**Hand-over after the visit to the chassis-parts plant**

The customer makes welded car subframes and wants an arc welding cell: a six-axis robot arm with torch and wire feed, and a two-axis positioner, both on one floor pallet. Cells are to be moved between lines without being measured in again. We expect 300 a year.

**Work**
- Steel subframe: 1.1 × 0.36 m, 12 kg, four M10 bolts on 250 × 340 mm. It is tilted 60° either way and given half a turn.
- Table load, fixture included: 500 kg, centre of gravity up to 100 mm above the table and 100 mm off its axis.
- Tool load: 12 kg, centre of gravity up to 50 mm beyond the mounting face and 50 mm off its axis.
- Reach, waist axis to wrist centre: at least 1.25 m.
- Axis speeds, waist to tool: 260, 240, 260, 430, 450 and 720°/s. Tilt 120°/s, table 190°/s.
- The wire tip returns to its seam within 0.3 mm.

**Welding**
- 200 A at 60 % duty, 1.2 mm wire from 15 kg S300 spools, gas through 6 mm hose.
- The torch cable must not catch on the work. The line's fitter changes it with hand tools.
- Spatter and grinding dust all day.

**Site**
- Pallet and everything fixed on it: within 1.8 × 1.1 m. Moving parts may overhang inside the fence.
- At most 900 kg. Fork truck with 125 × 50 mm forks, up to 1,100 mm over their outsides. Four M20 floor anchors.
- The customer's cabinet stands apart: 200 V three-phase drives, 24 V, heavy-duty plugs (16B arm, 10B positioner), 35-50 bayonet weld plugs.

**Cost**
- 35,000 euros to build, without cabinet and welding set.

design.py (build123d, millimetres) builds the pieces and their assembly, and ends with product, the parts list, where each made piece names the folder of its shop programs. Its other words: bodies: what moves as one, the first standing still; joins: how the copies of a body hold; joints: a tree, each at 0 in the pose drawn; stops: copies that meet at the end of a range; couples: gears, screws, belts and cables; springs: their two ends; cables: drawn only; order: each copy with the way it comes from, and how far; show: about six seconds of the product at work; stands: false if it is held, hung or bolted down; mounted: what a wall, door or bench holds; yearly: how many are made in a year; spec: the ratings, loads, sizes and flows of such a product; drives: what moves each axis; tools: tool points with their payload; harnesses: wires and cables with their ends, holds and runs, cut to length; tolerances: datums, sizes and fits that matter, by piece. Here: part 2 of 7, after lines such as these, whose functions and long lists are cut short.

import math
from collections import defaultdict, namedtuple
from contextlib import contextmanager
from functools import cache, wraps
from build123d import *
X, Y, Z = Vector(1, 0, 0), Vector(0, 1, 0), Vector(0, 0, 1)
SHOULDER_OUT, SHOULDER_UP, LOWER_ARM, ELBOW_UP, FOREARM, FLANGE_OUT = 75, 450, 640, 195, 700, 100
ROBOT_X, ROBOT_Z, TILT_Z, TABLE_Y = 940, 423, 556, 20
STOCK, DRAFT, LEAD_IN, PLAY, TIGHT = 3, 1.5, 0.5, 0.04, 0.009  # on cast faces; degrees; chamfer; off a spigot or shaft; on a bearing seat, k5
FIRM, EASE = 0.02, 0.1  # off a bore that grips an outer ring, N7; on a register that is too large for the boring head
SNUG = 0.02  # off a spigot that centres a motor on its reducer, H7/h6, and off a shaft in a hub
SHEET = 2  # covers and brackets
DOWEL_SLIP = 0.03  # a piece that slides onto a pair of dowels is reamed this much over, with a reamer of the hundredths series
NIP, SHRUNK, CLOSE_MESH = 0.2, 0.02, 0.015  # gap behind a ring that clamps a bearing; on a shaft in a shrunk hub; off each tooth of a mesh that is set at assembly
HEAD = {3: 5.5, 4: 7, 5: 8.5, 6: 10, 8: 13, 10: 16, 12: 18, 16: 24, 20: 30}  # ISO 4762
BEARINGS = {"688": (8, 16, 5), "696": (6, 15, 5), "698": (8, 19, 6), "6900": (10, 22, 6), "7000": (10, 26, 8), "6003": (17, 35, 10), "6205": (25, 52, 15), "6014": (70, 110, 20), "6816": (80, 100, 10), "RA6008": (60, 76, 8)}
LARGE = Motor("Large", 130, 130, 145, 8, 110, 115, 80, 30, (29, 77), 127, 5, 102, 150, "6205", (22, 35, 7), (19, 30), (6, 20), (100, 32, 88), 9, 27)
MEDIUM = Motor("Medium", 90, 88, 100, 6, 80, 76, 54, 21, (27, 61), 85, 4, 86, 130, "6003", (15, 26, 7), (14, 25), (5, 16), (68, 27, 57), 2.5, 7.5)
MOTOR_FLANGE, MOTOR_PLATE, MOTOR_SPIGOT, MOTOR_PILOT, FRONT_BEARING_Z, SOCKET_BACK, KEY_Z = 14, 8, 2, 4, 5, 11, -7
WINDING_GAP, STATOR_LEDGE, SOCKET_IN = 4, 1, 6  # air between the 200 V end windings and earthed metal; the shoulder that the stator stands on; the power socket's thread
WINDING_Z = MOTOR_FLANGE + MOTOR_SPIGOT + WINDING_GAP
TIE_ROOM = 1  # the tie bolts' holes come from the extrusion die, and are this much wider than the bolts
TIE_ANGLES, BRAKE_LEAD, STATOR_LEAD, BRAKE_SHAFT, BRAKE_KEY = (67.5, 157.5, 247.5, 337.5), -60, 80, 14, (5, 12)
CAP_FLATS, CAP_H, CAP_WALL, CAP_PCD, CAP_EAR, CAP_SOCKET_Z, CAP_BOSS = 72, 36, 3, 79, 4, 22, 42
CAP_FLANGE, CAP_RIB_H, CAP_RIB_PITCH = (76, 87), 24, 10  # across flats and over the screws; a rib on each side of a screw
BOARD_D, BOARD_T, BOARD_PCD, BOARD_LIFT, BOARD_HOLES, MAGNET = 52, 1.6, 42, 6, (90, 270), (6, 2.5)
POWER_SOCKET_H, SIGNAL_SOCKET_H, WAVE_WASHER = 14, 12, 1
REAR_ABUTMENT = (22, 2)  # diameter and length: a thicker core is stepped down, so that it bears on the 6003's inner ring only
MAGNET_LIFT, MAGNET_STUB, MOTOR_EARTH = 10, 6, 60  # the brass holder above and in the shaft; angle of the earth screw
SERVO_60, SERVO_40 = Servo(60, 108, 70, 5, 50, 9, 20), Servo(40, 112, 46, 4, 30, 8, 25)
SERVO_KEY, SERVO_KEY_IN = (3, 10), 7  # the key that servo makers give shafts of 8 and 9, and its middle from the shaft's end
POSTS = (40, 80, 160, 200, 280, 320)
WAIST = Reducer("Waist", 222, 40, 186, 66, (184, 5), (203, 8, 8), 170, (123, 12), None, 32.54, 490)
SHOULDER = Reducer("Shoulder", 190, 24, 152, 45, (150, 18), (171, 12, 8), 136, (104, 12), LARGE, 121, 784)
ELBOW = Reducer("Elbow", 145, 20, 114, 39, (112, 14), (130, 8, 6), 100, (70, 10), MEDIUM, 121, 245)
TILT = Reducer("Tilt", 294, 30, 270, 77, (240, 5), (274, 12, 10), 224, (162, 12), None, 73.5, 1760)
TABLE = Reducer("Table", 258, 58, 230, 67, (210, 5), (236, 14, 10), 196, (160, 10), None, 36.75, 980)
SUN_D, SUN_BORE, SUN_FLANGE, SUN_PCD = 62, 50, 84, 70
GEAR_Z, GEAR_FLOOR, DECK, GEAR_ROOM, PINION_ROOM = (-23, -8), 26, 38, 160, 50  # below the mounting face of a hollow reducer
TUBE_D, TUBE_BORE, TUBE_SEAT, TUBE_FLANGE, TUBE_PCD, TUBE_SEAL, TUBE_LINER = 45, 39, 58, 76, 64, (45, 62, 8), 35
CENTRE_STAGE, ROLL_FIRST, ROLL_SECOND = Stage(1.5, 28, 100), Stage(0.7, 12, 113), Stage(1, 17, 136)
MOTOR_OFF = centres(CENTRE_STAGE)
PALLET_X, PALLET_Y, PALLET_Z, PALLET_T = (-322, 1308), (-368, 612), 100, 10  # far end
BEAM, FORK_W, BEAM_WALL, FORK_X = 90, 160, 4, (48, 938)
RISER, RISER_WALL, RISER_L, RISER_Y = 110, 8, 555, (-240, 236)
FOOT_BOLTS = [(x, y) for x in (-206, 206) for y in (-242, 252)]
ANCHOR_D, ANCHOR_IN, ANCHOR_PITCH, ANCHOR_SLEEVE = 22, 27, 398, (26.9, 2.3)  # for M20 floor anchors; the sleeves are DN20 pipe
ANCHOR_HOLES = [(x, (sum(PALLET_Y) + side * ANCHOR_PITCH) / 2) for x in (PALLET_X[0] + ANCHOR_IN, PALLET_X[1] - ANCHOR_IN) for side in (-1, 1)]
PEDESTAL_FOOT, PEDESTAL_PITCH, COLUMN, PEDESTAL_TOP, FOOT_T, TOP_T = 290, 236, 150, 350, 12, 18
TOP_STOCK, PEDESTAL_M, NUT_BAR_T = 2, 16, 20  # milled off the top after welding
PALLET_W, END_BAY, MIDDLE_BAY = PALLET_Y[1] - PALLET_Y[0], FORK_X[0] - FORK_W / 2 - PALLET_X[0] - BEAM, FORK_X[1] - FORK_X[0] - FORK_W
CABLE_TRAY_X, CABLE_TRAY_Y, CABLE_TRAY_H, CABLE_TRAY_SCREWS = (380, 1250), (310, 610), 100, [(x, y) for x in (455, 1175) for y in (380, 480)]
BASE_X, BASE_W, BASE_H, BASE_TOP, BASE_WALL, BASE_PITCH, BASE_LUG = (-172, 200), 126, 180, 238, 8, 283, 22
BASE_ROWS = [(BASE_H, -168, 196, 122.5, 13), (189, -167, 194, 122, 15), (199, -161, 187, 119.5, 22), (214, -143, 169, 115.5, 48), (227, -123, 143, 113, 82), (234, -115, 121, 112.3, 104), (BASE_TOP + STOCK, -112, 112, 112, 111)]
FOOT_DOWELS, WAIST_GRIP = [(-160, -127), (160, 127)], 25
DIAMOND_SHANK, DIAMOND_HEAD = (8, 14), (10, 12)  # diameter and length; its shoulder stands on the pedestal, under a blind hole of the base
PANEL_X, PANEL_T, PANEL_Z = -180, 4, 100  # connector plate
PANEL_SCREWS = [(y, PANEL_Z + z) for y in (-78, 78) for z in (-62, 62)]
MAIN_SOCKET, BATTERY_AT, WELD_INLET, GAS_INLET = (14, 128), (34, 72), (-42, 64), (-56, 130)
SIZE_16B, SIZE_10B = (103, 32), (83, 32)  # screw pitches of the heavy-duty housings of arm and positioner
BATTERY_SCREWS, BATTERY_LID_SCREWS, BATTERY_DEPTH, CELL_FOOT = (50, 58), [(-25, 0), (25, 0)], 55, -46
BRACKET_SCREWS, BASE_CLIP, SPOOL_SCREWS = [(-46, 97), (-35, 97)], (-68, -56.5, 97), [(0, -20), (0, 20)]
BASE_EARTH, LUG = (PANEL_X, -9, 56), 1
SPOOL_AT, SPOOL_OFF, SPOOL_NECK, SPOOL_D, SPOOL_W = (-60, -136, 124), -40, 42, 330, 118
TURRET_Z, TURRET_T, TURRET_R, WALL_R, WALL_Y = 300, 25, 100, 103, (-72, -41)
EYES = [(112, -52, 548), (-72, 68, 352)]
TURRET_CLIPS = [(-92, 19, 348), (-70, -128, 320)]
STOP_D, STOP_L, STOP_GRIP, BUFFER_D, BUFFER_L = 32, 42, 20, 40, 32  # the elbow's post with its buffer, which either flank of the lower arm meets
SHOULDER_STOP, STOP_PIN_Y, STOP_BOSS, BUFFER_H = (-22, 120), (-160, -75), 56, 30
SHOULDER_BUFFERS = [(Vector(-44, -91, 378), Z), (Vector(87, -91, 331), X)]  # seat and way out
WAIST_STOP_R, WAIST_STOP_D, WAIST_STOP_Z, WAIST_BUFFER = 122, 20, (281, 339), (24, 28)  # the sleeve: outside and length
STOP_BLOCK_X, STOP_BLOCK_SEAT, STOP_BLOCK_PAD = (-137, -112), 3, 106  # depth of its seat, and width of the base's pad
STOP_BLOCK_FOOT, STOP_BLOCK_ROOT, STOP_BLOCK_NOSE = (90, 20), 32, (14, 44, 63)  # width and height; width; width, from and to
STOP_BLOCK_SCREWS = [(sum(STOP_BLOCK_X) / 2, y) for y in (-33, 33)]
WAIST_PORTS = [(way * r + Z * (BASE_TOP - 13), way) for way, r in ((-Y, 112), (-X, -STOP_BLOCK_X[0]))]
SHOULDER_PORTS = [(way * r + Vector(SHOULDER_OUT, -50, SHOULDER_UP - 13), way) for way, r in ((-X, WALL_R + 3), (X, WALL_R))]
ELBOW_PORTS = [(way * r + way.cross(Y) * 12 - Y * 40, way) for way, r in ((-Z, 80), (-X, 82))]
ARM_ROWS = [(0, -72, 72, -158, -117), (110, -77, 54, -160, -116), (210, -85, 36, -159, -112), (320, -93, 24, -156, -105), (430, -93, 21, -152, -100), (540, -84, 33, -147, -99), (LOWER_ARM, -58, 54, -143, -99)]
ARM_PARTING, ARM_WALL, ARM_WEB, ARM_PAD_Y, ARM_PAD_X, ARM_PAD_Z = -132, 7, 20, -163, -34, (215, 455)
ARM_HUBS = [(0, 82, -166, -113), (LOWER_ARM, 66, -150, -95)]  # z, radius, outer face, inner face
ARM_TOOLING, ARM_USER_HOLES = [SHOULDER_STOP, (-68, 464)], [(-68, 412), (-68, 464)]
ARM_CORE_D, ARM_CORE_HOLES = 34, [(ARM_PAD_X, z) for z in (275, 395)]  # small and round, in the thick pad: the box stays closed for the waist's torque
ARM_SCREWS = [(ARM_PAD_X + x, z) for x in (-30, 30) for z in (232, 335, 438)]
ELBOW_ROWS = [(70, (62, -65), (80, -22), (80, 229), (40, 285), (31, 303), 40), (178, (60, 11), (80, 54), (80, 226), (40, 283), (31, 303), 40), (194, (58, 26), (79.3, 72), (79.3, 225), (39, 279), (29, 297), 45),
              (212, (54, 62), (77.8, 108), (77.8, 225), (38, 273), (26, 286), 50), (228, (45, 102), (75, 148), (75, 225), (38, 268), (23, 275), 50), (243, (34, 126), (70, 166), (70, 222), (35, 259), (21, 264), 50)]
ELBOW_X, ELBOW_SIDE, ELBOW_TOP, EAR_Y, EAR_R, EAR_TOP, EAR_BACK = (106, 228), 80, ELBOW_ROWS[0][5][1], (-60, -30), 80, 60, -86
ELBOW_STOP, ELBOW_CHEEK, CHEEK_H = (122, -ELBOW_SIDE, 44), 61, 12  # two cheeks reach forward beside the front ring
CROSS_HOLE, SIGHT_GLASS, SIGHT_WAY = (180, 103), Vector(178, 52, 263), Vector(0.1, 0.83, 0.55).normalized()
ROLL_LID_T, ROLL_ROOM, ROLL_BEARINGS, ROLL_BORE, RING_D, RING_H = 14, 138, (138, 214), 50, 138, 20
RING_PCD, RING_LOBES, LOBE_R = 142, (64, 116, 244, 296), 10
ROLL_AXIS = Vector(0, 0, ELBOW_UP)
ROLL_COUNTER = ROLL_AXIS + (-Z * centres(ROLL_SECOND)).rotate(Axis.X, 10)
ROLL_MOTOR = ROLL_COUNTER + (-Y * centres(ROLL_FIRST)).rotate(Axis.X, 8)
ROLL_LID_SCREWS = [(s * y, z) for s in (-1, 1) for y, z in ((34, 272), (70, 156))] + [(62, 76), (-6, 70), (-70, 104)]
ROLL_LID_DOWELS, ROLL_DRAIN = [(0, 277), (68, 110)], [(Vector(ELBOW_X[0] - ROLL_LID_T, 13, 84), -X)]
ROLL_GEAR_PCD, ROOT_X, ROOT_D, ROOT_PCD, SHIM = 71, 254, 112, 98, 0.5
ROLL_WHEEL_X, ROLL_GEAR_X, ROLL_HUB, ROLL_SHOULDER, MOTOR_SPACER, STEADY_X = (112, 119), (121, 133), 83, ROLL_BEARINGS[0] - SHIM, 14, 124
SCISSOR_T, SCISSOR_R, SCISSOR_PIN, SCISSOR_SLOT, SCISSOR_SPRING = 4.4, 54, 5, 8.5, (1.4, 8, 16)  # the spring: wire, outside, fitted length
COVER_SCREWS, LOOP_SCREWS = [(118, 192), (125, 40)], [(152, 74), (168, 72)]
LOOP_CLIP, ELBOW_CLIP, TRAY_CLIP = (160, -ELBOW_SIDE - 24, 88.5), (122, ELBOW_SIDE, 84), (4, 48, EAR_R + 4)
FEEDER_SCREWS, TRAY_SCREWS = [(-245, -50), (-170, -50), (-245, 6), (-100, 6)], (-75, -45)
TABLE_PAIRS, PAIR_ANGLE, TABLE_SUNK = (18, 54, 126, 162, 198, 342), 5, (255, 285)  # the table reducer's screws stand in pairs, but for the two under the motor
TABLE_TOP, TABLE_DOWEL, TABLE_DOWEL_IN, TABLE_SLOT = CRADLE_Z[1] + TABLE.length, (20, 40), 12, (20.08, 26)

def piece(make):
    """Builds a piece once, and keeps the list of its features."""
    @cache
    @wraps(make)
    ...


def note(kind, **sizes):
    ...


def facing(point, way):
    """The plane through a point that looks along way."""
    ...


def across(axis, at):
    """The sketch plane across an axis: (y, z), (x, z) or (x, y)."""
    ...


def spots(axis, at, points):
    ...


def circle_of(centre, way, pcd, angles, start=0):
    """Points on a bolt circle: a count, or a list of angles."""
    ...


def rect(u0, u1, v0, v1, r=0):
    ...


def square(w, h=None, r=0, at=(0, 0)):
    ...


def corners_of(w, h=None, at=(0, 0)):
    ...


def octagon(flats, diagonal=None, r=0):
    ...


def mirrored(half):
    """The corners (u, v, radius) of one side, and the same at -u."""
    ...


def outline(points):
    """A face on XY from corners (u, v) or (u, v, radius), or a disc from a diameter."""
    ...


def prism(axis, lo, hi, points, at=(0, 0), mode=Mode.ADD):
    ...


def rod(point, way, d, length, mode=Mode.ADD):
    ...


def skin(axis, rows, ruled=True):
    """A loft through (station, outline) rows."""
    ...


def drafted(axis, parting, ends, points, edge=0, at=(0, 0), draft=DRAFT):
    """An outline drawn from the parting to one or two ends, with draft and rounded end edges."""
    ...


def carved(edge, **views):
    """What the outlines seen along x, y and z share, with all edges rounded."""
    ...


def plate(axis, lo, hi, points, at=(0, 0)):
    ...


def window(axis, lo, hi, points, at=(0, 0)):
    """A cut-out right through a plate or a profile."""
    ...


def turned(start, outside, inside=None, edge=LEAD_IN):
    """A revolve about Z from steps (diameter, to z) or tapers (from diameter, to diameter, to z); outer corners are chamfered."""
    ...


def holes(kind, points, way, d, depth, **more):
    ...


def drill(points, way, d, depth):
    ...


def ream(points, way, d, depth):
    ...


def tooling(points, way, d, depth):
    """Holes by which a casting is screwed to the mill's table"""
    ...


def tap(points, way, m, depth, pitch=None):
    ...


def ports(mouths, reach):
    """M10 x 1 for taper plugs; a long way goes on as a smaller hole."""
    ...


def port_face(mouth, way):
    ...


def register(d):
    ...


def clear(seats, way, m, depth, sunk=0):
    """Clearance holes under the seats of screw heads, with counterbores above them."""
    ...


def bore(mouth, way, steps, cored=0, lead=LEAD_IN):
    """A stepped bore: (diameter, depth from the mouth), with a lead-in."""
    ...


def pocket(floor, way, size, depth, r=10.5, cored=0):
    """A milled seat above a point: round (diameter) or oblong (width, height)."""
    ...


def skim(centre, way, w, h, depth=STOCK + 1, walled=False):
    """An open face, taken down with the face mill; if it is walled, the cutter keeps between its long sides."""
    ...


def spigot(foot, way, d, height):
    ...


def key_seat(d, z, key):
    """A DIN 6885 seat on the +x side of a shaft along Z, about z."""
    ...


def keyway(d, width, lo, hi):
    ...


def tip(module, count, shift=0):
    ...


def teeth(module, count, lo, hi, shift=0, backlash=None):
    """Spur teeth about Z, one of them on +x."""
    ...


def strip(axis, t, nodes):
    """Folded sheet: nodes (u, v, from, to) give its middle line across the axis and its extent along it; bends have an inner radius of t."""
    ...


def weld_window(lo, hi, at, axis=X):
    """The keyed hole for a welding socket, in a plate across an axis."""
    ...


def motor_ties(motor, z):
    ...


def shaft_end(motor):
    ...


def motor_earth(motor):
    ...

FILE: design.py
@piece
def make_motor_flange(motor):
    _, seat, width = BEARINGS[motor.front]
    hub = max(FRONT_BEARING_Z + width, MOTOR_FLANGE + MOTOR_SPIGOT)
    with BuildPart() as flange:
        plate(Z, 0, MOTOR_FLANGE, octagon(motor.square, motor.pcd + 2.5 * motor.m, 3))
        spigot((0, 0, 0), -Z, motor.pilot - SNUG, MOTOR_PILOT)
        if hub > MOTOR_FLANGE + MOTOR_SPIGOT:
            spigot((0, 0, MOTOR_FLANGE + MOTOR_SPIGOT), Z, seat + 10, hub - MOTOR_FLANGE - MOTOR_SPIGOT)
        spigot((0, 0, MOTOR_FLANGE), Z, motor.stator - 2 * STATOR_LEDGE - PLAY, MOTOR_SPIGOT)
        bore((0, 0, hub), Z, [(seat, hub - FRONT_BEARING_Z), (motor.seal[1], hub + MOTOR_PILOT)])
        clear(circle_of((0, 0, MOTOR_FLANGE), Z, motor.pcd, 4, 45), Z, motor.m, MOTOR_FLANGE)
        tap(motor_ties(motor, MOTOR_FLANGE), Z, motor.tie_m, MOTOR_FLANGE)
    return flange.part


@piece
def make_motor_housing(motor, for_stator):
    """Two lengths of one extrusion hold the stator and the brake."""
    lo, hi = (MOTOR_FLANGE, motor.shield) if for_stator else (motor.shield + MOTOR_PLATE, motor.plate)
    seat, ledge = motor.stator + PLAY, motor.stator - 2 * STATOR_LEDGE
    with BuildPart() as housing:
        plate(Z, lo, hi, octagon(motor.flats))
        for tie in motor_ties(motor, 0):
            window(Z, lo, hi, motor.tie_m + TIE_ROOM, (tie.X, tie.Y))
        bore((0, 0, hi), Z, [(seat, hi - motor.stack[0]), (ledge + PLAY, hi - lo)] if for_stator else [(seat, hi - lo)], cored=ledge - 2)
        if for_stator:
            tap([(motor.flats / 2, 0, motor.shield - SOCKET_BACK)], X, 16, 10, 1)
    return housing.part


@piece
def make_motor_shield(motor):
    lo, hi = motor.shield, motor.shield + MOTOR_PLATE
    with BuildPart() as shield:
        plate(Z, lo, hi, octagon(motor.flats, r=1))
        spigot((0, 0, lo), -Z, motor.stator - PLAY, MOTOR_SPIGOT)
        spigot((0, 0, hi), Z, motor.stator - PLAY, MOTOR_SPIGOT)
        front, through = (0, 0, lo - MOTOR_SPIGOT), MOTOR_PLATE + 2 * MOTOR_SPIGOT
        bore(front, -Z, [(35, 10), (28, through)])
        clear(motor_ties(motor, lo), -Z, motor.tie_m, MOTOR_PLATE)
        tap(circle_of(front, Z, motor.brake[2], 3), -Z, 4, through)
        drill(circle_of(front, Z, motor.brake[2], [BRAKE_LEAD]), -Z, 9, through)
        tap([motor_earth(motor)], -Z, 4, through)
    return shield.part


@piece
def make_motor_end_plate(motor):
    top, sunk = motor.plate + MOTOR_PLATE, motor.tie_m + 0.5
    with BuildPart() as end:
        plate(Z, motor.plate, top, octagon(motor.flats, r=1))
        spigot((0, 0, motor.plate), -Z, motor.stator - PLAY, MOTOR_SPIGOT)
        drill([(0, 0, top)], Z, BRAKE_SHAFT + 3, MOTOR_PLATE + MOTOR_SPIGOT)
        clear(motor_ties(motor, top - sunk), Z, motor.tie_m, MOTOR_PLATE - sunk, sunk)
        tap(circle_of((0, 0, top), Z, BOARD_PCD, BOARD_HOLES), Z, 3, MOTOR_PLATE + MOTOR_SPIGOT)
        tap(circle_of((0, 0, top), Z, CAP_PCD, 4, 45), Z, 3, MOTOR_PLATE + MOTOR_SPIGOT * (CAP_PCD < motor.stator))
    return end.part


@piece
def make_motor_shaft(motor):
    (d, length), (seat, _, width), end = motor.end, BEARINGS[motor.front], shaft_end(motor)
    (abutment, step), core, rear = REAR_ABUTMENT, motor.core - PLAY, motor.shield - MOTOR_SPIGOT - WAVE_WASHER
    cores = [(core, rear - step), (abutment, rear)] if core > abutment else [(core, rear)]
    with BuildPart() as shaft:
        turned(-length, [(d - 0.02, -5), (motor.seal[0], 4), (seat + TIGHT, FRONT_BEARING_Z + width), (motor.core + 1.6, motor.stack[0]), *cores,
                         (17 + TIGHT, motor.shield + MOTOR_PLATE), (BRAKE_SHAFT - 0.02, end)], [(0, end - MAGNET_STUB - 0.5), (MAGNET[0] + 0.1, end)], edge=0.3)
        key_seat(d, KEY_Z - motor.key[1] / 2, motor.key)
        key_seat(BRAKE_SHAFT, motor.shield + 18, BRAKE_KEY)
    return shaft.part


@piece
def make_magnet_holder():
    d, height = MAGNET
    with BuildPart() as holder:  # keeps the diametral magnet 7.5 clear of the steel shaft, which would short its field
        turned(-MAGNET_STUB, [(d + 0.1 - PLAY, 0), (2 * d, MAGNET_LIFT)], [(0, MAGNET_LIFT - height), (d + 0.1, MAGNET_LIFT)], edge=0.3)
    return holder.part


@piece
def make_stator(motor):
    lo, hi = motor.stack
    with BuildPart() as stator:
        turned(lo, [(motor.stator, hi)], [(motor.rotor + 1.2, hi)])
        with PolarLocations((motor.stator + motor.rotor) / 4 - 1, 12):
            Cylinder((motor.stator - motor.rotor) / 7, 2 * hi, mode=Mode.SUBTRACT)
    return stator.part


@piece
def make_winding(motor):
    (lo, hi), head = motor.stack, motor.stack[0] - WINDING_Z
    with BuildPart() as winding:
        for z in (lo - head, hi):
            revolve(Plane.XZ * outline(rect(motor.rotor / 2 + 2, motor.stator / 2 - WINDING_GAP, z, z + head, 2)), Axis.Z)
        with Locations((0, 0, (lo + hi) / 2)), PolarLocations((motor.stator + motor.rotor) / 4 - 1, 12):
            Cylinder((motor.stator - motor.rotor) / 7 - 0.8, hi - lo + 6)
    return winding.part


@piece
def make_rotor(motor):
    lo, hi = motor.stack
    with BuildPart() as rotor:
        turned(lo, [(motor.rotor, hi)], [(motor.core, hi)], edge=0.2)
        with PolarLocations(motor.rotor / 2, 8):  # between the magnets
            Box(6, 3, 2 * hi, mode=Mode.SUBTRACT)
    return rotor.part


@piece
def make_brake(motor):
    d, length, pcd = motor.brake
    with BuildPart() as brake:  # friction flange, room for the disc, armature and coil
        turned(0, [(d, length)], [(27, 3), (pcd - 9, 8), (27, length)])
        clear(circle_of((0, 0, length - 2), Z, pcd, 3), Z, 4, length, 2)
        drill(circle_of((0, 0, length), Z, pcd, [BRAKE_LEAD]), Z, 7, length)
    return brake.part


@piece
def make_brake_disc(motor):
    with BuildPart() as disc:
        turned(0.5, [(25, 3.05), (motor.brake[2] - 11, 7.95), (25, 16)], [(BRAKE_SHAFT, 16)])
        keyway(BRAKE_SHAFT, BRAKE_KEY[0], 0, 16)
    return disc.part


def cap_outline(inset):
    """An octagon with a square boss for the socket."""
    flats, half, r = CAP_FLATS - 2 * inset, 17 - inset, 6 - inset
    boss = [(flats / math.sqrt(2) - half, -half, 1 + inset), (CAP_BOSS - inset, -half, r)]
    return boss + [(u, -v, r) for u, v, r in boss[::-1]] + octagon(flats, r=r)[2:]


def cap_shapes():
    """The outside of an encoder cap, and the room in it."""
    with BuildPart() as cap:
        add(drafted(Z, 0, [CAP_H], cap_outline(0), 3))
        add(drafted(Z, 0, [CAP_EAR], octagon(*CAP_FLANGE, 4)))
        ribs = [skin(Z, [(z, rect(CAP_FLATS / 2 - 2, out, y - t / 2, y + t / 2)) for z, out, t in ((CAP_EAR - 1, CAP_FLANGE[1] / 2 - 0.5, 2.6), (CAP_RIB_H, CAP_FLATS / 2 + 1, 1.8))]) for y in (-CAP_RIB_PITCH / 2, CAP_RIB_PITCH / 2)]
        with PolarLocations(0, 4, 45):
            add(ribs)
    return cap.part, drafted(Z, 0, [CAP_H - CAP_WALL], cap_outline(CAP_WALL), 1)


CAP_WAY = X.rotate(Axis.Y, -DRAFT)
CAP_SOCKET = Vector(CAP_BOSS - CAP_SOCKET_Z * math.tan(math.radians(DRAFT)), 0, CAP_SOCKET_Z)


@piece
def make_encoder_cap():
    outside, room = cap_shapes()
    with BuildPart() as cap:
        add(outside)
        add(room, mode=Mode.SUBTRACT)
        clear(circle_of((0, 0, CAP_EAR), Z, CAP_PCD, 4, 45), Z, 3, CAP_EAR)
        tap([CAP_SOCKET], CAP_WAY, 12, CAP_WALL + 0.5, 1)
    return cap.part


@piece
def make_encoder_board():
    with BuildPart() as board:
        prism(Z, 0, BOARD_T, BOARD_D)
        drill(circle_of((0, 0, BOARD_T), Z, BOARD_PCD, BOARD_HOLES), Z, 3.2, BOARD_T)
    return board.part


@piece
def make_servo(servo):
    with BuildPart() as case:
        prism(Z, 0, 7, square(servo.square, r=4))
        prism(Z, 7, servo.length - 22, octagon(servo.square, servo.pcd - HEAD[servo.m] - 1, 2))
        spigot((0, 0, 0), -Z, servo.pilot - PLAY, 2.5)
        clear(circle_of((0, 0, 7), Z, servo.pcd, 4, 45), Z, servo.m, 7)
        drill([(0, 0, -2.5)], -Z, servo.shaft + 0.1, 20)
        prism(Z, 12, 62, servo.square / 2 + 1, mode=Mode.SUBTRACT)
    return case.part


def servo_sockets(servo):
    """Sealed, and sunk in the cap: mouth, way out, thread."""
    power = (Vector(0, 7, servo.length), Z) if servo is SERVO_40 else (Vector(servo.square / 2, 0, servo.length - 12), X)
    return {"power": (*power, 12), "encoder": (Vector(0, -9, servo.length), Z, 8)}


@piece
def make_servo_encoder(servo):
    with BuildPart() as cap:
        add(drafted(Z, servo.length - 22, [servo.length], servo.pcd - HEAD[servo.m] - 2, 3))
        for mouth, way, m in servo_sockets(servo).values():
            drill([mouth], way, m, 9)
            rod(mouth - way * 0.5, -way, m - 4, 9)
    return cap.part


@piece
def make_servo_rotor(servo):
    with BuildPart() as rotor:
        turned(-servo.reach, [(servo.shaft - SNUG, 12.05), (servo.square / 2, 61.95)])
        key_seat(servo.shaft, SERVO_KEY_IN - servo.reach, SERVO_KEY)
    return rotor.part


# ======== Reducers; discs and cranks go with the carrier, and their teeth and the pins are left plain
def reducer_gap(reducer):
    """The room for the discs between the two plates of the carrier."""
    return (10 - reducer.spigot[1], reducer.length - 2 * reducer.out[1]) if reducer.feed else (12, 46)


def case_screws(reducer, centre, way):
    pcd, count, _ = reducer.case
    paired = [middle + side * PAIR_ANGLE for middle in TABLE_PAIRS for side in (-1, 1)]
    return circle_of(centre, way, pcd, [*paired, *TABLE_SUNK] if reducer is TABLE else count, 180 / count)


def input_d(reducer):
    return reducer.feed.end[0] + 12 if reducer.feed else SUN_D


def cranks(reducer, z=0):
    return circle_of((0, 0, z), Z, round(0.52 * reducer.carrier), 3)


def posts(reducer, z):
    return circle_of((0, 0, z), Z, round(0.723 * reducer.carrier), POSTS)


@piece
def make_reducer_case(reducer):
    m, end = reducer.case[2], reducer.length - 6
    with BuildPart() as case:
        turned(-reducer.spigot[1], [(reducer.spigot[0] - (SNUG if reducer.feed else PLAY), 0), (reducer.d, reducer.flange), (reducer.barrel, end)], [(reducer.carrier + 1, end)])
        if not reducer.feed:
            tap(case_screws(reducer, (0, 0, 0), Z), -Z, m, 26)
        else:
            clear(case_screws(reducer, (0, 0, reducer.flange - m), Z), Z, m, reducer.flange - m, m)
    return case.part


@piece
def make_reducer_carrier(reducer):
    (lo, hi), d, (pcd, m), start = reducer_gap(reducer), reducer.carrier - PLAY, reducer.out, -reducer.spigot[1]
    with BuildPart() as carrier:
        turned(start, [(d, lo - 8), (reducer.carrier - 15.1, lo)], [(input_d(reducer) + (0.1 if reducer.feed else -3.9), lo)])
        turned(hi, [(reducer.carrier - 15.1, hi + 8), (d, reducer.length)], None if reducer.feed else [(TUBE_D + PLAY, TUBE_SEAT), (TUBE_FLANGE + 2, reducer.length)])
        for post in posts(reducer, lo):
            rod(post, Z, round(0.11 * d), hi - lo)
        drill(cranks(reducer, hi + 6), Z, round(0.08 * d), hi - lo + 12)
        if reducer in (WAIST, TILT):  # bolted right through
            clear(circle_of((0, 0, start + m), Z, pcd, POSTS), -Z, m, reducer.length, m)
        else:
            tap(circle_of((0, 0, reducer.length), Z, pcd, POSTS), Z, m, 2 * m - 1)
        if reducer is TABLE:
            ream(table_dowels(reducer.length), Z, TABLE_DOWEL[0], TABLE_DOWEL_IN)
        if not reducer.feed:
            tap(circle_of((0, 0, TUBE_SEAT), Z, TUBE_PCD, 3, 60), Z, 4, 11)
    return carrier.part


@piece
def make_reducer_bearing(reducer):
    with BuildPart() as bearing:
        turned(0.05, [(reducer.carrier + 1, 7.95)], [(reducer.carrier - 15, 7.95)])
    return bearing.part


@piece
def make_reducer_disc(reducer):
    lo, hi = reducer_gap(reducer)
    t = (hi - lo - 7) / 2
    with BuildPart() as disc:
        turned(0.6, [(reducer.carrier - 3, t)], [(input_d(reducer) + 4, t)])
        drill(posts(reducer, t), Z, round(0.11 * reducer.carrier) + 4, t)
        drill(cranks(reducer, t), Z, round(0.11 * reducer.carrier), t)
    return disc.part


@piece
def make_reducer_crank(reducer):
    (lo, hi), d = reducer_gap(reducer), reducer.carrier
    t = (hi - lo - 7) / 2
    with BuildPart() as crank:
        turned(lo - 6, [(round(0.08 * d), lo + 0.5), (round(0.52 * d) - input_d(reducer) - 0.6, lo + 5.5), (round(0.08 * d), hi + 6)])
        for k, throw in enumerate((1, -1)):
            rod((throw, 0, lo + 6 + k * t), Z, round(0.11 * d), t)
    return crank.part


@piece
def make_reducer_input(reducer):
    end = reducer_gap(reducer)[0] + 6
    with BuildPart() as sun:
        if reducer.feed:
            turned(-24, [(input_d(reducer), end)], [(reducer.feed.end[0], end)])
            keyway(reducer.feed.end[0], reducer.feed.key[0], -24, end)
        else:
            turned(GEAR_Z[1] - 6, [(SUN_FLANGE - PLAY, -5.05), (SUN_D - 4, end - 5.95), (SUN_D, end)], [(SUN_BORE, end)])
            tap(circle_of((0, 0, GEAR_Z[1] - 6), Z, SUN_PCD, 4), -Z, 5, 8.5)
    return sun.part


@piece
def make_centre_gear():
    (lo, hi), stage = GEAR_Z, CENTRE_STAGE
    with BuildPart() as gear:
        turned(lo, [(tip(stage.module, stage.wheel), hi)], [(SUN_BORE, hi - 6), (SUN_FLANGE, hi)])
        clear(circle_of((0, 0, lo + 4), Z, SUN_PCD, 4), -Z, 5, 5, 4)
        teeth(stage.module, stage.wheel, lo, hi)
    return gear.part


@piece
def make_motor_pinion():
    (d, length), stage = LARGE.end, CENTRE_STAGE
    with BuildPart() as pinion:
        turned(-length, [(tip(stage.module, stage.pinion), -15), (34, -5)], [(d, -5)], edge=0.3)
        keyway(d, LARGE.key[0], -length, -5)
        tap([(0, 17, -10)], Y, 5, 9)
        teeth(stage.module, stage.pinion, -length, -15)
    return pinion.part


@piece
def make_cable_tube():
    with BuildPart() as tube:
        turned(1 - DECK, [(TUBE_D, TUBE_SEAT), (TUBE_FLANGE, TUBE_SEAT + 4)], [(TUBE_BORE + 3, TUBE_BORE, 5 - DECK), (TUBE_BORE, TUBE_SEAT - 1), (TUBE_BORE, TUBE_BORE + 8, TUBE_SEAT + 4)])
        clear(circle_of((0, 0, TUBE_SEAT + 4), Z, TUBE_PCD, 3, 60), Z, 4, 4)
    return tube.part


@piece
def make_tube_liner():
    seat, top = TUBE_BORE + 0.08, TUBE_SEAT + 8
    with BuildPart() as liner:  # the harness twists in it, clear of the steel and of both its edges
        turned(-DECK - 2, [(seat, TUBE_SEAT + 4), (52, top)], [(TUBE_LINER + 2, TUBE_LINER, 2 - DECK), (TUBE_LINER, TUBE_SEAT + 2), (TUBE_LINER, TUBE_LINER + 6, top)])
    return liner.part


# ======== Pallet and pedestal
@piece
def make_floor_plate():
    with BuildPart() as floor:
        plate(Z, -PALLET_T, 0, rect(*PALLET_X, *PALLET_Y, 5))
        for at in ANCHOR_HOLES:
            window(Z, -PALLET_T, 0, ANCHOR_D, at)
        clear(spots(Z, 0, corners_of(PEDESTAL_PITCH, at=(ROBOT_X, 0))), Z, PEDESTAL_M, PALLET_T)
        tap(spots(Z, 0, CABLE_TRAY_SCREWS), Z, 6, PALLET_T)
    return floor.part


def box_section(w, h, wall, length):
    note("box", w=w, h=h, wall=wall, r=1.5 * wall, length=length)
    prism(X, -length / 2, length / 2, square(w, h, 1.5 * wall))
    prism(X, -length / 2, length / 2, square(w - 2 * wall, h - 2 * wall, wall / 2), mode=Mode.SUBTRACT)


@piece
def make_beam(w, h, wall, length):
    with BuildPart() as beam:
        box_section(w, h, wall, length)
    return beam.part


@piece
def make_end_beam():
    with BuildPart() as beam:
        box_section(BEAM, BEAM, BEAM_WALL, PALLET_W)
        drill(anchor_sleeves(BEAM / 2), Z, math.ceil(ANCHOR_SLEEVE[0]), BEAM)
    return beam.part


def anchor_sleeves(z):
    return [Vector(side * ANCHOR_PITCH / 2, BEAM / 2 - ANCHOR_IN, z) for side in (-1, 1)]


@piece
def make_anchor_sleeve():
    d, wall = ANCHOR_SLEEVE
    with BuildPart() as sleeve:  # leads an anchor through the end beam, which it keeps from crushing
        turned(0, [(d, BEAM)], [(d - 2 * wall, BEAM)], edge=0)
    return sleeve.part


@piece
def make_riser(side):
    with BuildPart() as riser:
        box_section(RISER, RISER, RISER_WALL, RISER_L)
        clear([(x, y - RISER_Y[side], RISER / 2) for x, y in FOOT_BOLTS[side::2]], Z, 20, RISER_WALL)
    return riser.part


@piece
def make_nut_bar():
    with BuildPart() as bar:  # under the floor plate, for the pedestal's bolts
        plate(Z, -NUT_BAR_T, 0, square(40, PEDESTAL_PITCH + 40, 3))
        tap([Y * (side * PEDESTAL_PITCH / 2) for side in (-1, 1)], Z, PEDESTAL_M, NUT_BAR_T)
    return bar.part


@piece
def make_pedestal_foot():
    with BuildPart() as foot:
        plate(Z, 0, FOOT_T, square(PEDESTAL_FOOT, r=4))
        clear(spots(Z, FOOT_T, corners_of(PEDESTAL_PITCH)), Z, PEDESTAL_M, FOOT_T)
    return foot.part


@piece
def make_pedestal_top():
    x0, x1 = BASE_X[0] - 6, BASE_X[1] + 2
    with BuildPart() as top:  # faced, tapped and reamed on the welded pedestal
        plate(Z, -TOP_T, TOP_STOCK, rect(x0, x1, -PEDESTAL_TOP / 2, PEDESTAL_TOP / 2, 6))
        window(Z, -TOP_T, TOP_STOCK, 60)  # vents the column
        skim(((x0 + x1) / 2, 0, 0), Z, x1 - x0, PEDESTAL_TOP, TOP_STOCK)
        tap(spots(Z, 0, corners_of(BASE_PITCH)), Z, 16, TOP_T)
        for at, d in zip(spots(Z, 0, FOOT_DOWELS), (10, DIAMOND_SHANK[0])):
            ream([at], Z, d, TOP_T)
    return top.part


@piece
def make_diamond_pin():
    with BuildPart() as pin:  # its head touches only across x, so that it takes up the error in the pitch of the two dowels
        turned(-DIAMOND_SHANK[1], [(DIAMOND_SHANK[0] + FIRM, 0), DIAMOND_HEAD], edge=0.3)
        for side in (-1, 1):
            prism(Z, 0, DIAMOND_HEAD[1], [(side * x, y) for x, y in ((0.8, -6), (4.2, 0), (0.8, 6), (6, 6), (6, -6))], mode=Mode.SUBTRACT)
    return pin.part


@piece
def make_cable_tray():
    (x0, x1), (y0, y1) = CABLE_TRAY_X, CABLE_TRAY_Y
    with BuildPart() as tray:  # for the spare length of the cabinet's cables
        strip(X, 1, [(y, z, x0, x1) for y, z in ((y0, CABLE_TRAY_H), (y0, 0.5), (y1, 0.5), (y1, CABLE_TRAY_H))])
        with BuildSketch(across(Y, y1 + 1)), Locations(((x0 + x1) / 2, CABLE_TRAY_H / 2)), GridLocations(50, 22, 17, 4):
            SlotOverall(20, 7)
        extrude(amount=y1 - y0 + 2, mode=Mode.SUBTRACT)
        clear(spots(Z, 1, CABLE_TRAY_SCREWS), Z, 6, 1)
    return tray.part


@piece
def make_tray_cover():
    (y0, y1), top = CABLE_TRAY_Y, CABLE_TRAY_H + 0.5
    with BuildPart() as cover:
        strip(X, 1, [(y, z, *CABLE_TRAY_X) for y, z in ((y0 - 2, top - 9), (y0 - 2, top), (y1 + 2, top), (y1 + 2, top - 9))])
    return cover.part


# ======== Base
def base_plan(inset, r):
    return rect(BASE_X[0] + inset, BASE_X[1] - inset, inset - BASE_W, BASE_W - inset, r)


def base_casting():
    """The outside as cast, and the core."""
    shoulders, ceiling = [(z, rect(rear, front, -side, side, r)) for z, rear, front, side, r in BASE_ROWS], BASE_TOP - DECK - STOCK
    with BuildPart() as body:
        add(skin(Z, [(-STOCK, base_plan(0, 16)), shoulders[0]]))
        add(skin(Z, shoulders, ruled=False))
        add(drafted(Z, ceiling, [BASE_TOP + 2], rect(STOP_BLOCK_X[0], -90, -STOP_BLOCK_PAD / 2, STOP_BLOCK_PAD / 2, 5), 2, draft=1))  # pad of the stop block and the rear port
        for x, y in corners_of(BASE_PITCH):
            add(drafted(Z, -STOCK, [BASE_LUG + 2], square(60, 76, 14, (x, math.copysign(abs(y) - 8, y))), 3, draft=3))
            add(drafted(Z, -STOCK, [95], square(26, 56, 12, (x - math.copysign(34, x), math.copysign(BASE_W - 14, y))), 2, draft=5))  # rib beside the foot
        prism(X, PANEL_X, -150, square(184, 150, 10, (0, PANEL_Z)))
        add(drafted(Z, -STOCK, [BASE_H - 4], square(56, 40, 8, (SPOOL_AT[0], SPOOL_AT[1] + 14)), 3, draft=1))
    with BuildPart() as core:
        add(skin(Z, [(-STOCK, base_plan(BASE_WALL, 10)), (BASE_H, base_plan(BASE_WALL + 3.5, 8)), (ceiling, rect(-150, 176, -109, 109, 22))]))
        prism(X, PANEL_X - 20, -150, square(136, 114, 8, (0, PANEL_Z - 4)))
        prism(Z, BASE_H, BASE_TOP + 25, 44)
        add(drafted(Z, BASE_TOP + 25, [BASE_TOP - GEAR_FLOOR + STOCK], GEAR_ROOM - 6, 3, draft=0.01))
    return body.part, core.part


def cast(casting):
    body, core = casting()
    add(body)
    add(core, mode=Mode.SUBTRACT)


def gear_room(reducer, face, way, toward, floor=GEAR_FLOOR):
    """The seats of a hollow reducer, its centre gear, tube seal and motor, which lies toward one side."""
    motor = Vector(face) - way * DECK + toward * MOTOR_OFF
    bore(face, way, [(register(reducer.spigot[0]), reducer.spigot[1] + 0.5), (GEAR_ROOM, floor)], cored=GEAR_ROOM - 14)
    pocket(Vector(face) - way * floor, way, GEAR_ROOM - 20, STOCK, cored=44)
    bore(Vector(face) - way * floor, way, [(TUBE_SEAL[1], TUBE_SEAL[2]), (SUN_BORE, DECK - floor + STOCK)], cored=44)
    bore(motor, -way, [(LARGE.pilot + EASE - SNUG, MOTOR_PILOT + 0.5), (PINION_ROOM, LARGE.end[1] + 1)])
    tap(circle_of(motor, way, LARGE.pcd, 4, 45), -way, LARGE.m, DECK - floor + 1)


@piece
def make_base():
    with BuildPart() as base:
        cast(base_casting)
        skim((10, 0, 0), -Z, 400, 350)
        skim((0, 0, BASE_TOP), Z, 280, 230)
        pocket((STOP_BLOCK_X[0], 0, BASE_TOP - STOP_BLOCK_SEAT), Z, (59, STOP_BLOCK_FOOT[0] + 0.3), STOP_BLOCK_SEAT, 4.2)
        skim((SPOOL_AT[0], SPOOL_AT[1], 90), -Y, 60, 186, 7, walled=True)
        pocket((MOTOR_OFF, 0, BASE_TOP - DECK), -Z, (134, 134), STOCK + 1)
        gear_room(WAIST, (0, 0, BASE_TOP), Z, X)
        holes("counterbore", case_screws(WAIST, Z * (BASE_TOP - DECK - STOCK), Z), -Z, 16, DECK + STOCK - WAIST_GRIP)
        clear(case_screws(WAIST, Z * BASE_TOP, Z), Z, 8, WAIST_GRIP)
        port_face(*WAIST_PORTS[0])
        for mouth, way in WAIST_PORTS:
            ports([(mouth, way)], mouth.dot(way) - GEAR_ROOM / 2 + 2)
        holes("counterbore", spots(Z, BASE_LUG + 2, corners_of(BASE_PITCH)), Z, 30, 2)
        clear(spots(Z, 0, corners_of(BASE_PITCH)), -Z, 16, BASE_LUG)
        ream(spots(Z, 0, FOOT_DOWELS), -Z, 10, 13)
        tap(spots(X, PANEL_X, PANEL_SCREWS), -X, 6, 10)
        tap(spots(Z, BASE_TOP - STOP_BLOCK_SEAT, STOP_BLOCK_SCREWS), Z, 12, 23)
        tap([Vector(SPOOL_AT) + Z * z for _, z in SPOOL_SCREWS], -Y, 8, 18)
    return base.part


@piece
def make_stop_block():
    (width, foot), (nose, neck, top) = STOP_BLOCK_FOOT, STOP_BLOCK_NOSE
    with BuildPart() as block:  # its sole is z = 0
        plate(X, *STOP_BLOCK_X, mirrored([(width / 2, 0, 1), (width / 2, foot, 1), (STOP_BLOCK_ROOT / 2, foot, 11), (nose / 2, neck, 12), (nose / 2, top, 1)]))
        clear(spots(Z, 0, STOP_BLOCK_SCREWS), -Z, 12, foot)
    return block.part


@piece
def make_waist_stop():
    with BuildPart() as pin:
        turned(0, [(WAIST_STOP_D + 2 * SHRUNK, WAIST_STOP_Z[1] - WAIST_STOP_Z[0])], edge=1)
    return pin.part


@piece
def make_stop_post():
    with BuildPart() as post:
        turned(0, [(STOP_D, STOP_L)], [(11, STOP_GRIP), (HEAD[10] + 1, STOP_L)])
    return post.part


@piece
def make_stop_pin():
    with BuildPart() as pin:
        turned(0, [(STOP_D + 2 * SHRUNK, STOP_PIN_Y[1] - STOP_PIN_Y[0])], edge=1.5)
    return pin.part


@piece
def make_shoulder_buffer():
    with BuildPart() as buffer:
        turned(-16, [(8, 0), (BUFFER_D, BUFFER_H)], edge=1)
    return buffer.part


@piece
def make_connector_plate():
    lo, hi = PANEL_X - PANEL_T, PANEL_X
    with BuildPart() as panel:
        plate(X, lo, hi, square(172, 140, 6, (0, PANEL_Z)))
        window(X, lo, hi, square(SIZE_16B[0] - 18, 35, 3), MAIN_SOCKET)
        window(X, lo, hi, square(46, 46, 4), BATTERY_AT)
        clear(spots(X, lo, PANEL_SCREWS), -X, 6, PANEL_T)
        clear(spots(X, lo, BRACKET_SCREWS), -X, 5, PANEL_T)
        tap(spots(X, lo, corners_of(*SIZE_16B, MAIN_SOCKET) + corners_of(*BATTERY_SCREWS, BATTERY_AT)[1::2]), -X, 4, PANEL_T)
        tap([BASE_EARTH], X, 5, PANEL_T)
        weld_window(lo, hi, WELD_INLET)
        tap(spots(X, lo, [GAS_INLET]), -X, 10, PANEL_T, 1)
    return panel.part


@piece
def make_harness_bracket():
    with BuildPart() as bracket:
        strip(Z, 3, [(x, y, BASE_CLIP[2] - 12, BASE_CLIP[2] + 12) for x, y in ((PANEL_X + 1.5, -28), (PANEL_X + 1.5, BASE_CLIP[1] - 1.5), (BASE_CLIP[0] + 8, BASE_CLIP[1] - 1.5))])
        clear(spots(X, PANEL_X, BRACKET_SCREWS), -X, 5, 3)
        clear([BASE_CLIP], Y, 6, 3)
    return bracket.part

@piece
def make_spool_case():
    lo, rim, hub, r = SPOOL_NECK, SPOOL_NECK + SPOOL_W / 2, SPOOL_NECK + SPOOL_W - 6, SPOOL_D / 2
    with BuildPart() as case:
        revolve(Plane.XZ * outline([(0, 0), (32, 0), (32, lo), (r, lo, 18), (r, rim - 10), (r - 0.9, rim - 10), (r - 0.9, rim - 6), (r, rim - 6), (r, rim), (r - 3, rim), (r - 3, lo + 3, 15), (34, lo + 3), (34, lo + 4), (26, lo + 4), (26, hub), (0, hub)]), Axis.Z)
        prism(Z, 0, lo, rect(-34, 30 - SPOOL_OFF, -34, 34, 20))
        rod((-82, 135, lo + 30), -X, 14, 43)  # the wire leaves by this coupling
        drill([(-125, 135, lo + 30)], -X, 4, 43)
        clear(spots(Z, 10, [(x - SPOOL_OFF, y) for x, y in SPOOL_SCREWS]), Z, 8, 10, lo)
    return case.part


@piece
def make_spool_lid():
    lo, hi, r = SPOOL_NECK + SPOOL_W / 2, SPOOL_NECK + SPOOL_W, SPOOL_D / 2
    with BuildPart() as lid:
        revolve(Plane.XZ * outline([(r - 3, lo), (r + 0.2, lo), (r + 0.2, lo - 6), (r - 0.6, lo - 6.5), (r + 0.2, lo - 10), (r + 3, lo - 10), (r + 3, lo + 3), (r, lo + 3), (r, hi, 18), (0, hi), (0, hi - 3), (30, hi - 3), (30, hi - 10.2), (34, hi - 10.2), (34, hi - 3), (r - 3, hi - 3, 15)]), Axis.Z)
    return lid.part


@piece
def make_spool():
    with BuildPart() as spool:  # EN ISO 544 S300
        turned(0, [(300, 5), (270, 98), (300, 103)], [(52.5, 103)])
    return spool.part


# ======== Turret
def turret_casting():
    front, top = SHOULDER_OUT + WALL_R, EYES[0][2]
    with BuildPart() as body:
        revolve(Plane.XZ * outline([(0, TURRET_Z - STOCK), (TURRET_R - 2, TURRET_Z - STOCK), (TURRET_R + 1, TURRET_Z + TURRET_T, 5), (0, TURRET_Z + TURRET_T)]), Axis.Z)
        add(drafted(Y, -52, [-69, -33], [(-34, 308, 8), (104, 308, 30), (front, 344, 24), (front, top, 97), (SHOULDER_OUT - WALL_R, top, 97)], 6))
        add(drafted(Y, -60, [WALL_Y[0] - STOCK], SHOULDER.d + 3, at=(SHOULDER_OUT, SHOULDER_UP)))
        add(skin(Z, [(304, [(30, -50, 5), (92, -50, 5), (96, 22, 30), (62, 74, 20), (30, 84, 5)]), (326, [(30, -50, 5), (150, -50, 5), (138, 36, 30), (72, 86, 20), (30, 95, 5)]),
                     (342, [(40, -50, 5), (172, -50, 5), (154, 38, 30), (76, 86, 20), (40, 92, 5)])]))  # the bowl under the shoulder motor
        add(carved(4, x=[(-50, 330), (26, 330), (22, 350, 20), (-18, 384, 60), (-36, 440), (-50, 440)], z=[(156, -60), (176, -60), (158, 34), (138, 34)]))  # front cheek
        add(carved(4, y=[(160, 346), (186, 346), (190, 392), (160, 400)], z=rect(150, 200, -68, -38)))  # pad for the zero mark
        (rear, _), (fore, _) = SHOULDER_BUFFERS
        prism(Y, rear.Y - BUFFER_D / 2, -45, rect(rear.X - 24, rear.X + 24, 308, rear.Z, 4))  # lugs for the shoulder's buffers
        prism(Y, fore.Y - BUFFER_D / 2, -55, rect(fore.X - 37, fore.X, TURRET_Z + 3, fore.Z + 19, 4))
        for (x, y, z), foot in zip(EYES, (520, 308)):
            add(drafted(Z, foot, [z + 2], 32, 2, (x, y)))
        add(carved(3, z=[(-70, 52), (-70, 80), (-104, 70), (-100, 48)], y=[(-60, 320), (-60, 353), (-110, 353), (-110, 334)]))  # tab behind the lifting eye
        add(drafted(Z, 308, [TURRET_CLIPS[0][2] + 2], rect(-104, -80, -16, 30, 6), 2))
        add(drafted(Z, 306, [TURRET_CLIPS[1][2] + 2], [(-84, -30, 5), (-84, -142, 10), (-36, -142, 10), (-30, -60, 5)], 2))  # carries the cable loop
    with BuildPart() as core:
        prism(Z, TURRET_Z - 25, 336, 66)
        add(drafted(Z, 350, [TURRET_Z + TURRET_T], [(20, -32, 6), (88, -32, 8), (84, 34, 30), (50, 72, 20), (20, 82, 6)], 3))
        prism(Y, -100, -10, LARGE.pilot - 8, (SHOULDER_OUT, SHOULDER_UP))
    return body.part, core.part


@piece
def make_turret():
    outer, inner = (Vector(SHOULDER_OUT, y, SHOULDER_UP) for y in WALL_Y)
    with BuildPart() as turret:
        cast(turret_casting)
        skim((0, 0, TURRET_Z), -Z, 206, 204)
        bore((0, 0, TURRET_Z), -Z, [(register(WAIST.carrier), 4), (TUBE_FLANGE - 2, 8)], cored=66)
        tap(circle_of((0, 0, TURRET_Z + 4), Z, WAIST.out[0], POSTS), -Z, 12, 24)
        bore((WAIST_STOP_R, 0, TURRET_Z), -Z, [(WAIST_STOP_D, WAIST_STOP_Z[1] - TURRET_Z)], lead=0)
        drill([(WAIST_STOP_R, 0, WAIST_STOP_Z[1])], -Z, 8, 4)  # for the drift
        for seat, way in SHOULDER_BUFFERS:
            tap([seat], way, 8, 19)
        pocket(outer, -Y, SHOULDER.d + 8, STOCK + 1, cored=LARGE.pilot - 8)
        bore(outer, -Y, [(SHOULDER.spigot[0], SHOULDER.spigot[1] + 1), (LARGE.pilot, WALL_Y[1] - WALL_Y[0])], cored=LARGE.pilot - 8)
        tap(case_screws(SHOULDER, outer, -Y), -Y, 8, 18)
        pocket(inner, Y, 170, 16, cored=LARGE.pilot - 8)
        tap(circle_of(inner, Y, LARGE.pcd, 4), Y, 8, 15)
        for seat in EYES:
            holes("counterbore", [Vector(seat) + Z * 2], Z, 34, 2)
        tap(EYES, Z, 10, 20)
        ports(SHOULDER_PORTS, 55)
        for seat in TURRET_CLIPS:
            pocket(Vector(seat) - Y * 12, Z, 48, 2)
        tap(TURRET_CLIPS, Z, 6, 14)
    return turret.part


# ======== Lower arm
def arm_section(rear, front, outer, inner, wall=0):
    rear, front, outer, inner, r = rear + wall, front - wall, outer + wall, inner - wall, 10 - wall * 0.8
    return [(rear, ARM_PARTING), (rear + 2, outer, r), (front - 2, outer, r), (front, ARM_PARTING), (front - 7, inner, r), (rear + 2, inner, r)]


def lower_arm_casting():
    with BuildPart() as body:
        add(skin(Z, [(z, arm_section(*row)) for z, *row in ARM_ROWS], ruled=False))
        for z, r, outer, inner in ARM_HUBS:
            add(drafted(Y, ARM_PARTING, [outer, inner + STOCK], 2 * r, 6, (0, z), 3))
        add(drafted(Y, -140, [ARM_PAD_Y - STOCK], rect(ARM_PAD_X - 42, ARM_PAD_X + 42, *ARM_PAD_Z, 16), draft=3))
        add(drafted(Y, -156, [STOP_PIN_Y[0] - 5], STOP_BOSS, 3, SHOULDER_STOP, 3))
    with BuildPart() as core:
        add(skin(Z, [(z, arm_section(*row, ARM_WALL)) for z, *row in ARM_ROWS], ruled=False))
        prism(Z, 92, LOWER_ARM - 76, square(400), mode=Mode.INTERSECT)
        for at in ARM_CORE_HOLES:
            prism(Y, -190, -135, ARM_CORE_D, at)
        prism(Y, -190, -100, square(STOP_BOSS, 2 * STOP_BOSS, STOP_BOSS / 2 - 1), (SHOULDER_STOP[0], SHOULDER_STOP[1] - STOP_BOSS / 2), Mode.SUBTRACT)  # solid from the hub to the stop pin
    return body.part, core.part


@piece
def make_lower_arm():
    with BuildPart() as arm:
        cast(lower_arm_casting)
        for (z, r, outer, inner), reducer in zip(ARM_HUBS, (SHOULDER, ELBOW)):
            (pcd, m), seat = reducer.out, inner - 4 - ARM_WEB
            pocket((0, inner, z), Y, 2 * r, STOCK + 1)
            bore((0, inner, z), Y, [(reducer.carrier + EASE, 4)])
            bore((0, outer, z), -Y, [(pcd + HEAD[m] + 10, seat - outer)])
            clear(circle_of((0, seat, z), -Y, pcd, POSTS), -Y, m, ARM_WEB)
        skim((ARM_PAD_X, ARM_PAD_Y, sum(ARM_PAD_Z) / 2), -Y, 90, 246)
        tap(spots(Y, ARM_PAD_Y, ARM_SCREWS), -Y, 6, 20)
        tap(spots(Y, -98, ARM_USER_HOLES), Y, 8, 12)  # for the user's dress pack
        bore(spots(Y, ARM_HUBS[0][3], [SHOULDER_STOP])[0], Y, [(STOP_D, ARM_HUBS[0][3] - STOP_PIN_Y[0])], lead=0)
        tooling(spots(Y, -165, ARM_TOOLING), -Y, 6, 67)  # the stop pin is driven out through the first
    return arm.part


@piece
def make_arm_cover():
    with BuildPart() as cover:
        plate(Y, ARM_PAD_Y - SHEET, ARM_PAD_Y, rect(ARM_PAD_X - 40, ARM_PAD_X + 40, ARM_PAD_Z[0] + 2, ARM_PAD_Z[1] - 2, 14))
        clear(spots(Y, ARM_PAD_Y - SHEET, ARM_SCREWS), -Y, 6, SHEET)
    return cover.part


# ======== Elbow
def elbow_section(keel, knee, shoulder, neck, crown, r):
    return mirrored([(*keel, 20), (*knee, r), (*shoulder, r), (*neck, 25), (*crown, 8)])


def elbow_casting():
    """The body round the roll drive; its keel sweeps back into the ear, which carries the elbow's motor and reducer."""
    rows, rear, (outer, inner), pad = [(x, elbow_section(*row)) for x, *row in ELBOW_ROWS], ELBOW_X[0] - STOCK, EAR_Y, EAR_R + STOCK
    with BuildPart() as body:
        add(skin(X, rows[:2]))
        prism(Y, -90, 90, [(60, -54), (rear + 4, -22, 10), (rear + 4, EAR_TOP - 6), (rear, EAR_TOP - 2), (rear, 320), (60, 320)], mode=Mode.SUBTRACT)
        prism(Z, -90, 40, [(60, inner - 6), (rear, inner - 2, 34), (rear + 3, 90), (60, 90)], mode=Mode.SUBTRACT)
        prism(Z, -90, 40, [(60, outer + 6), (rear, outer + 2, 18), (rear + 3, -90), (60, -90)], mode=Mode.SUBTRACT)
        prism(X, rear - 1, ELBOW_X[0] + 1, rect(-100, inner + 12, EAR_TOP - 16, pad + 12, 8), mode=Mode.SUBTRACT)  # cast clear of the lid, where the ear is in the cutter's way
        add(skin(X, rows[1:], ruled=False))
        add(drafted(Y, sum(EAR_Y) / 2, [outer - STOCK, inner + STOCK], [(130, EAR_TOP, 8), (54, EAR_TOP, 14), (28, pad, 30), (EAR_BACK, pad, 7), (EAR_BACK, -EAR_R, 84), (49, -EAR_R, 80), (130, -22, 8)], 5))
    with BuildPart() as core:
        with Locations(facing(ROLL_AXIS, X)):
            add(Solid.revolve(Plane.XZ * outline([(0, 80), (68, 80), (68, ROLL_ROOM - STOCK, 3), (42, ROLL_ROOM - STOCK), (42, 156), (66, 156, 8), (62, 206, 8), (42, 206), (42, 265), (0, 265)]), 360, Axis.Z))
        add(drafted(X, 80, [121], 78, 3, (ROLL_COUNTER.Y, ROLL_COUNTER.Z), 0.5))
        add(carved(5, y=[(90, -33), (140, 2, 8), (140, 44, 8), (90, 44)], x=rect(inner + 5, 62, -90, 90)))  # lightens the keel
        add(carved(4, y=[(118, -8), (138, 6, 6), (138, 42, 6), (118, 42, 6)], x=rect(outer + 8, 0, -90, 90)))
        prism(Y, -105, 0, 44, CROSS_HOLE)
        prism(Y, outer - 10, inner + 10, MEDIUM.pilot - 2 * STOCK)
        add(drafted(Y, 105, [-62], [(136, 56, 10), (184, 56, 12), (208, 100, 12), (208, 124, 10), (152, 124, 10), (152, 100, 4), (136, 94, 10)], 6, draft=0.5))
    return body.part, core.part


@piece
def make_elbow_housing():
    (rear, front), (outer, inner) = (X * x for x in ELBOW_X), (Y * y for y in EAR_Y)
    room, (_, seat, width) = ROLL_ROOM - rear.X, BEARINGS["6816"]
    with BuildPart() as housing:
        cast(elbow_casting)
        skim(rear + Z * 197, -X, 224, 222, walled=True)
        skim(rear + Vector(0, 31, 106), -X, 100, 104, walled=True)
        skim(ROLL_AXIS + front + X * CHEEK_H, X, 160, 170)
        pocket(ROLL_AXIS + front, X, (2 * ELBOW_CHEEK, 210), CHEEK_H)
        bore(ROLL_AXIS + rear, -X, [(tip(ROLL_SECOND.module, ROLL_SECOND.wheel) + 5, room), (seat - FIRM, room + width), (seat - 7, 52)], cored=84, lead=0)
        bore(ROLL_COUNTER + rear, -X, [(tip(ROLL_FIRST.module, ROLL_FIRST.wheel) + 4.5, 18), (26, room), (22 - FIRM / 2, room + 6), (17, room + 8)], lead=0)
        bore(ROLL_MOTOR + rear, -X, [(24, STEADY_X - rear.X), (15 - FIRM / 2, STEADY_X + 5 - rear.X), (12, STEADY_X + 7 - rear.X)], lead=0)
        bore(ROLL_AXIS + front, X, [(seat - FIRM, front.X - ROLL_BEARINGS[1]), (seat - 7, 24)], cored=84)
        tap(spots(X, rear.X, ROLL_LID_SCREWS), -X, 5, 14)
        ream(spots(X, rear.X, ROLL_LID_DOWELS), -X, 5, 8)
        tap(circle_of(ROLL_AXIS + front, X, RING_PCD, RING_LOBES), X, 6, 14)
        pocket(outer, -Y, ELBOW.d + 5, STOCK + 1)
        bore(outer, -Y, [(ELBOW.spigot[0], ELBOW.spigot[1] + 1), (MEDIUM.pilot, inner.Y - outer.Y)], cored=MEDIUM.pilot - 4 * STOCK)
        tap(case_screws(ELBOW, outer, -Y), -Y, 6, 16)
        pocket(inner, Y, MEDIUM.pcd + 22, STOCK + 1)
        tap(circle_of(inner, Y, MEDIUM.pcd, 4), Y, 6, 15)
        skim((-26, sum(EAR_Y) / 2, EAR_R), Z, 124, 38)
        tap([(x, sum(EAR_Y) / 2, EAR_R) for x in TRAY_SCREWS], Z, 8, 14)
        port_face(*ELBOW_PORTS[1])
        for mouth, way in ELBOW_PORTS:
            ports([(mouth, way)], mouth.dot(way) - MEDIUM.pilot / 2 + 4)
        tap([ELBOW_STOP], -Y, 10, 23)
        tap(spots(Y, -ELBOW_SIDE, LOOP_SCREWS), -Y, 5, 12)
        tap(spots(Y, ELBOW_SIDE, COVER_SCREWS), Y, 4, 6)
        tap([ELBOW_CLIP], Y, 6, 12)
        tap(spots(Z, ELBOW_TOP, corners_of(40, 32, (143, 0))), Z, 8, 14)
        holes("counterbore", [SIGHT_GLASS + SIGHT_WAY * 5], SIGHT_WAY, 19, 8)
        tap([SIGHT_GLASS - SIGHT_WAY * 3], SIGHT_WAY, 12, 24, 1)
    return housing.part


@piece
def make_roll_lid():
    lo, hi = ELBOW_X[0] - ROLL_LID_T, ELBOW_X[0]
    with BuildPart() as lid:
        plate(X, lo, hi, mirrored([(ELBOW_SIDE - 2, EAR_TOP + 3, 20), (ELBOW_SIDE - 2, 226, 40), (37, 284, 16)]))
        bore(ROLL_AXIS + X * lo, -X, [(80, 8), (66, ROLL_LID_T)])
        bore(ROLL_MOTOR + X * lo, -X, [(SERVO_60.pilot, 3), (22, ROLL_LID_T)])
        tap(circle_of(ROLL_MOTOR + X * lo, X, SERVO_60.pcd, 4, 45), -X, 5, 10)
        clear(spots(X, lo + 5, ROLL_LID_SCREWS), -X, 5, ROLL_LID_T - 5, 5)
        ports(ROLL_DRAIN, ROLL_LID_T)
        bore(ROLL_COUNTER + X * hi, X, [(22, 6), (17, 8)])
        ream(spots(X, hi, ROLL_LID_DOWELS), X, 5 + DOWEL_SLIP, 9)
    return lid.part


@piece
def make_roll_spindle():
    with BuildPart() as spindle:  # along the forearm from J3; only the front seat is tight, the rear ring slides to be set
        turned(ELBOW_X[0] - ROLL_LID_T - 2, [(60, ROLL_SHOULDER), (79.99, ROLL_BEARINGS[0] + 11), (79, ROLL_BEARINGS[1] - 1), (80 + TIGHT, ROLL_BEARINGS[1] + 10), (85, 239), (ROOT_D - PLAY, ROOT_X)], [(ROLL_BORE, ROOT_X)], edge=1)
        tap(circle_of((0, 0, ROLL_SHOULDER), Z, ROLL_GEAR_PCD, 6), -Z, 4, 10)
        holes("counterbore", circle_of((0, 0, 239), Z, ROOT_PCD, 8), -Z, 11.5, 6)
        clear(circle_of((0, 0, ROOT_X), Z, ROOT_PCD, 8), Z, 6, 9)
    return spindle.part


def scissor_pins(end, z):
    """The pins at one end of both springs: -1 in the roll gear, 1 in the scissor gear."""
    return [Vector(side * SCISSOR_R, side * end * (SCISSOR_SPRING[2] + SCISSOR_PIN) / 2, z) for side in (1, -1)]
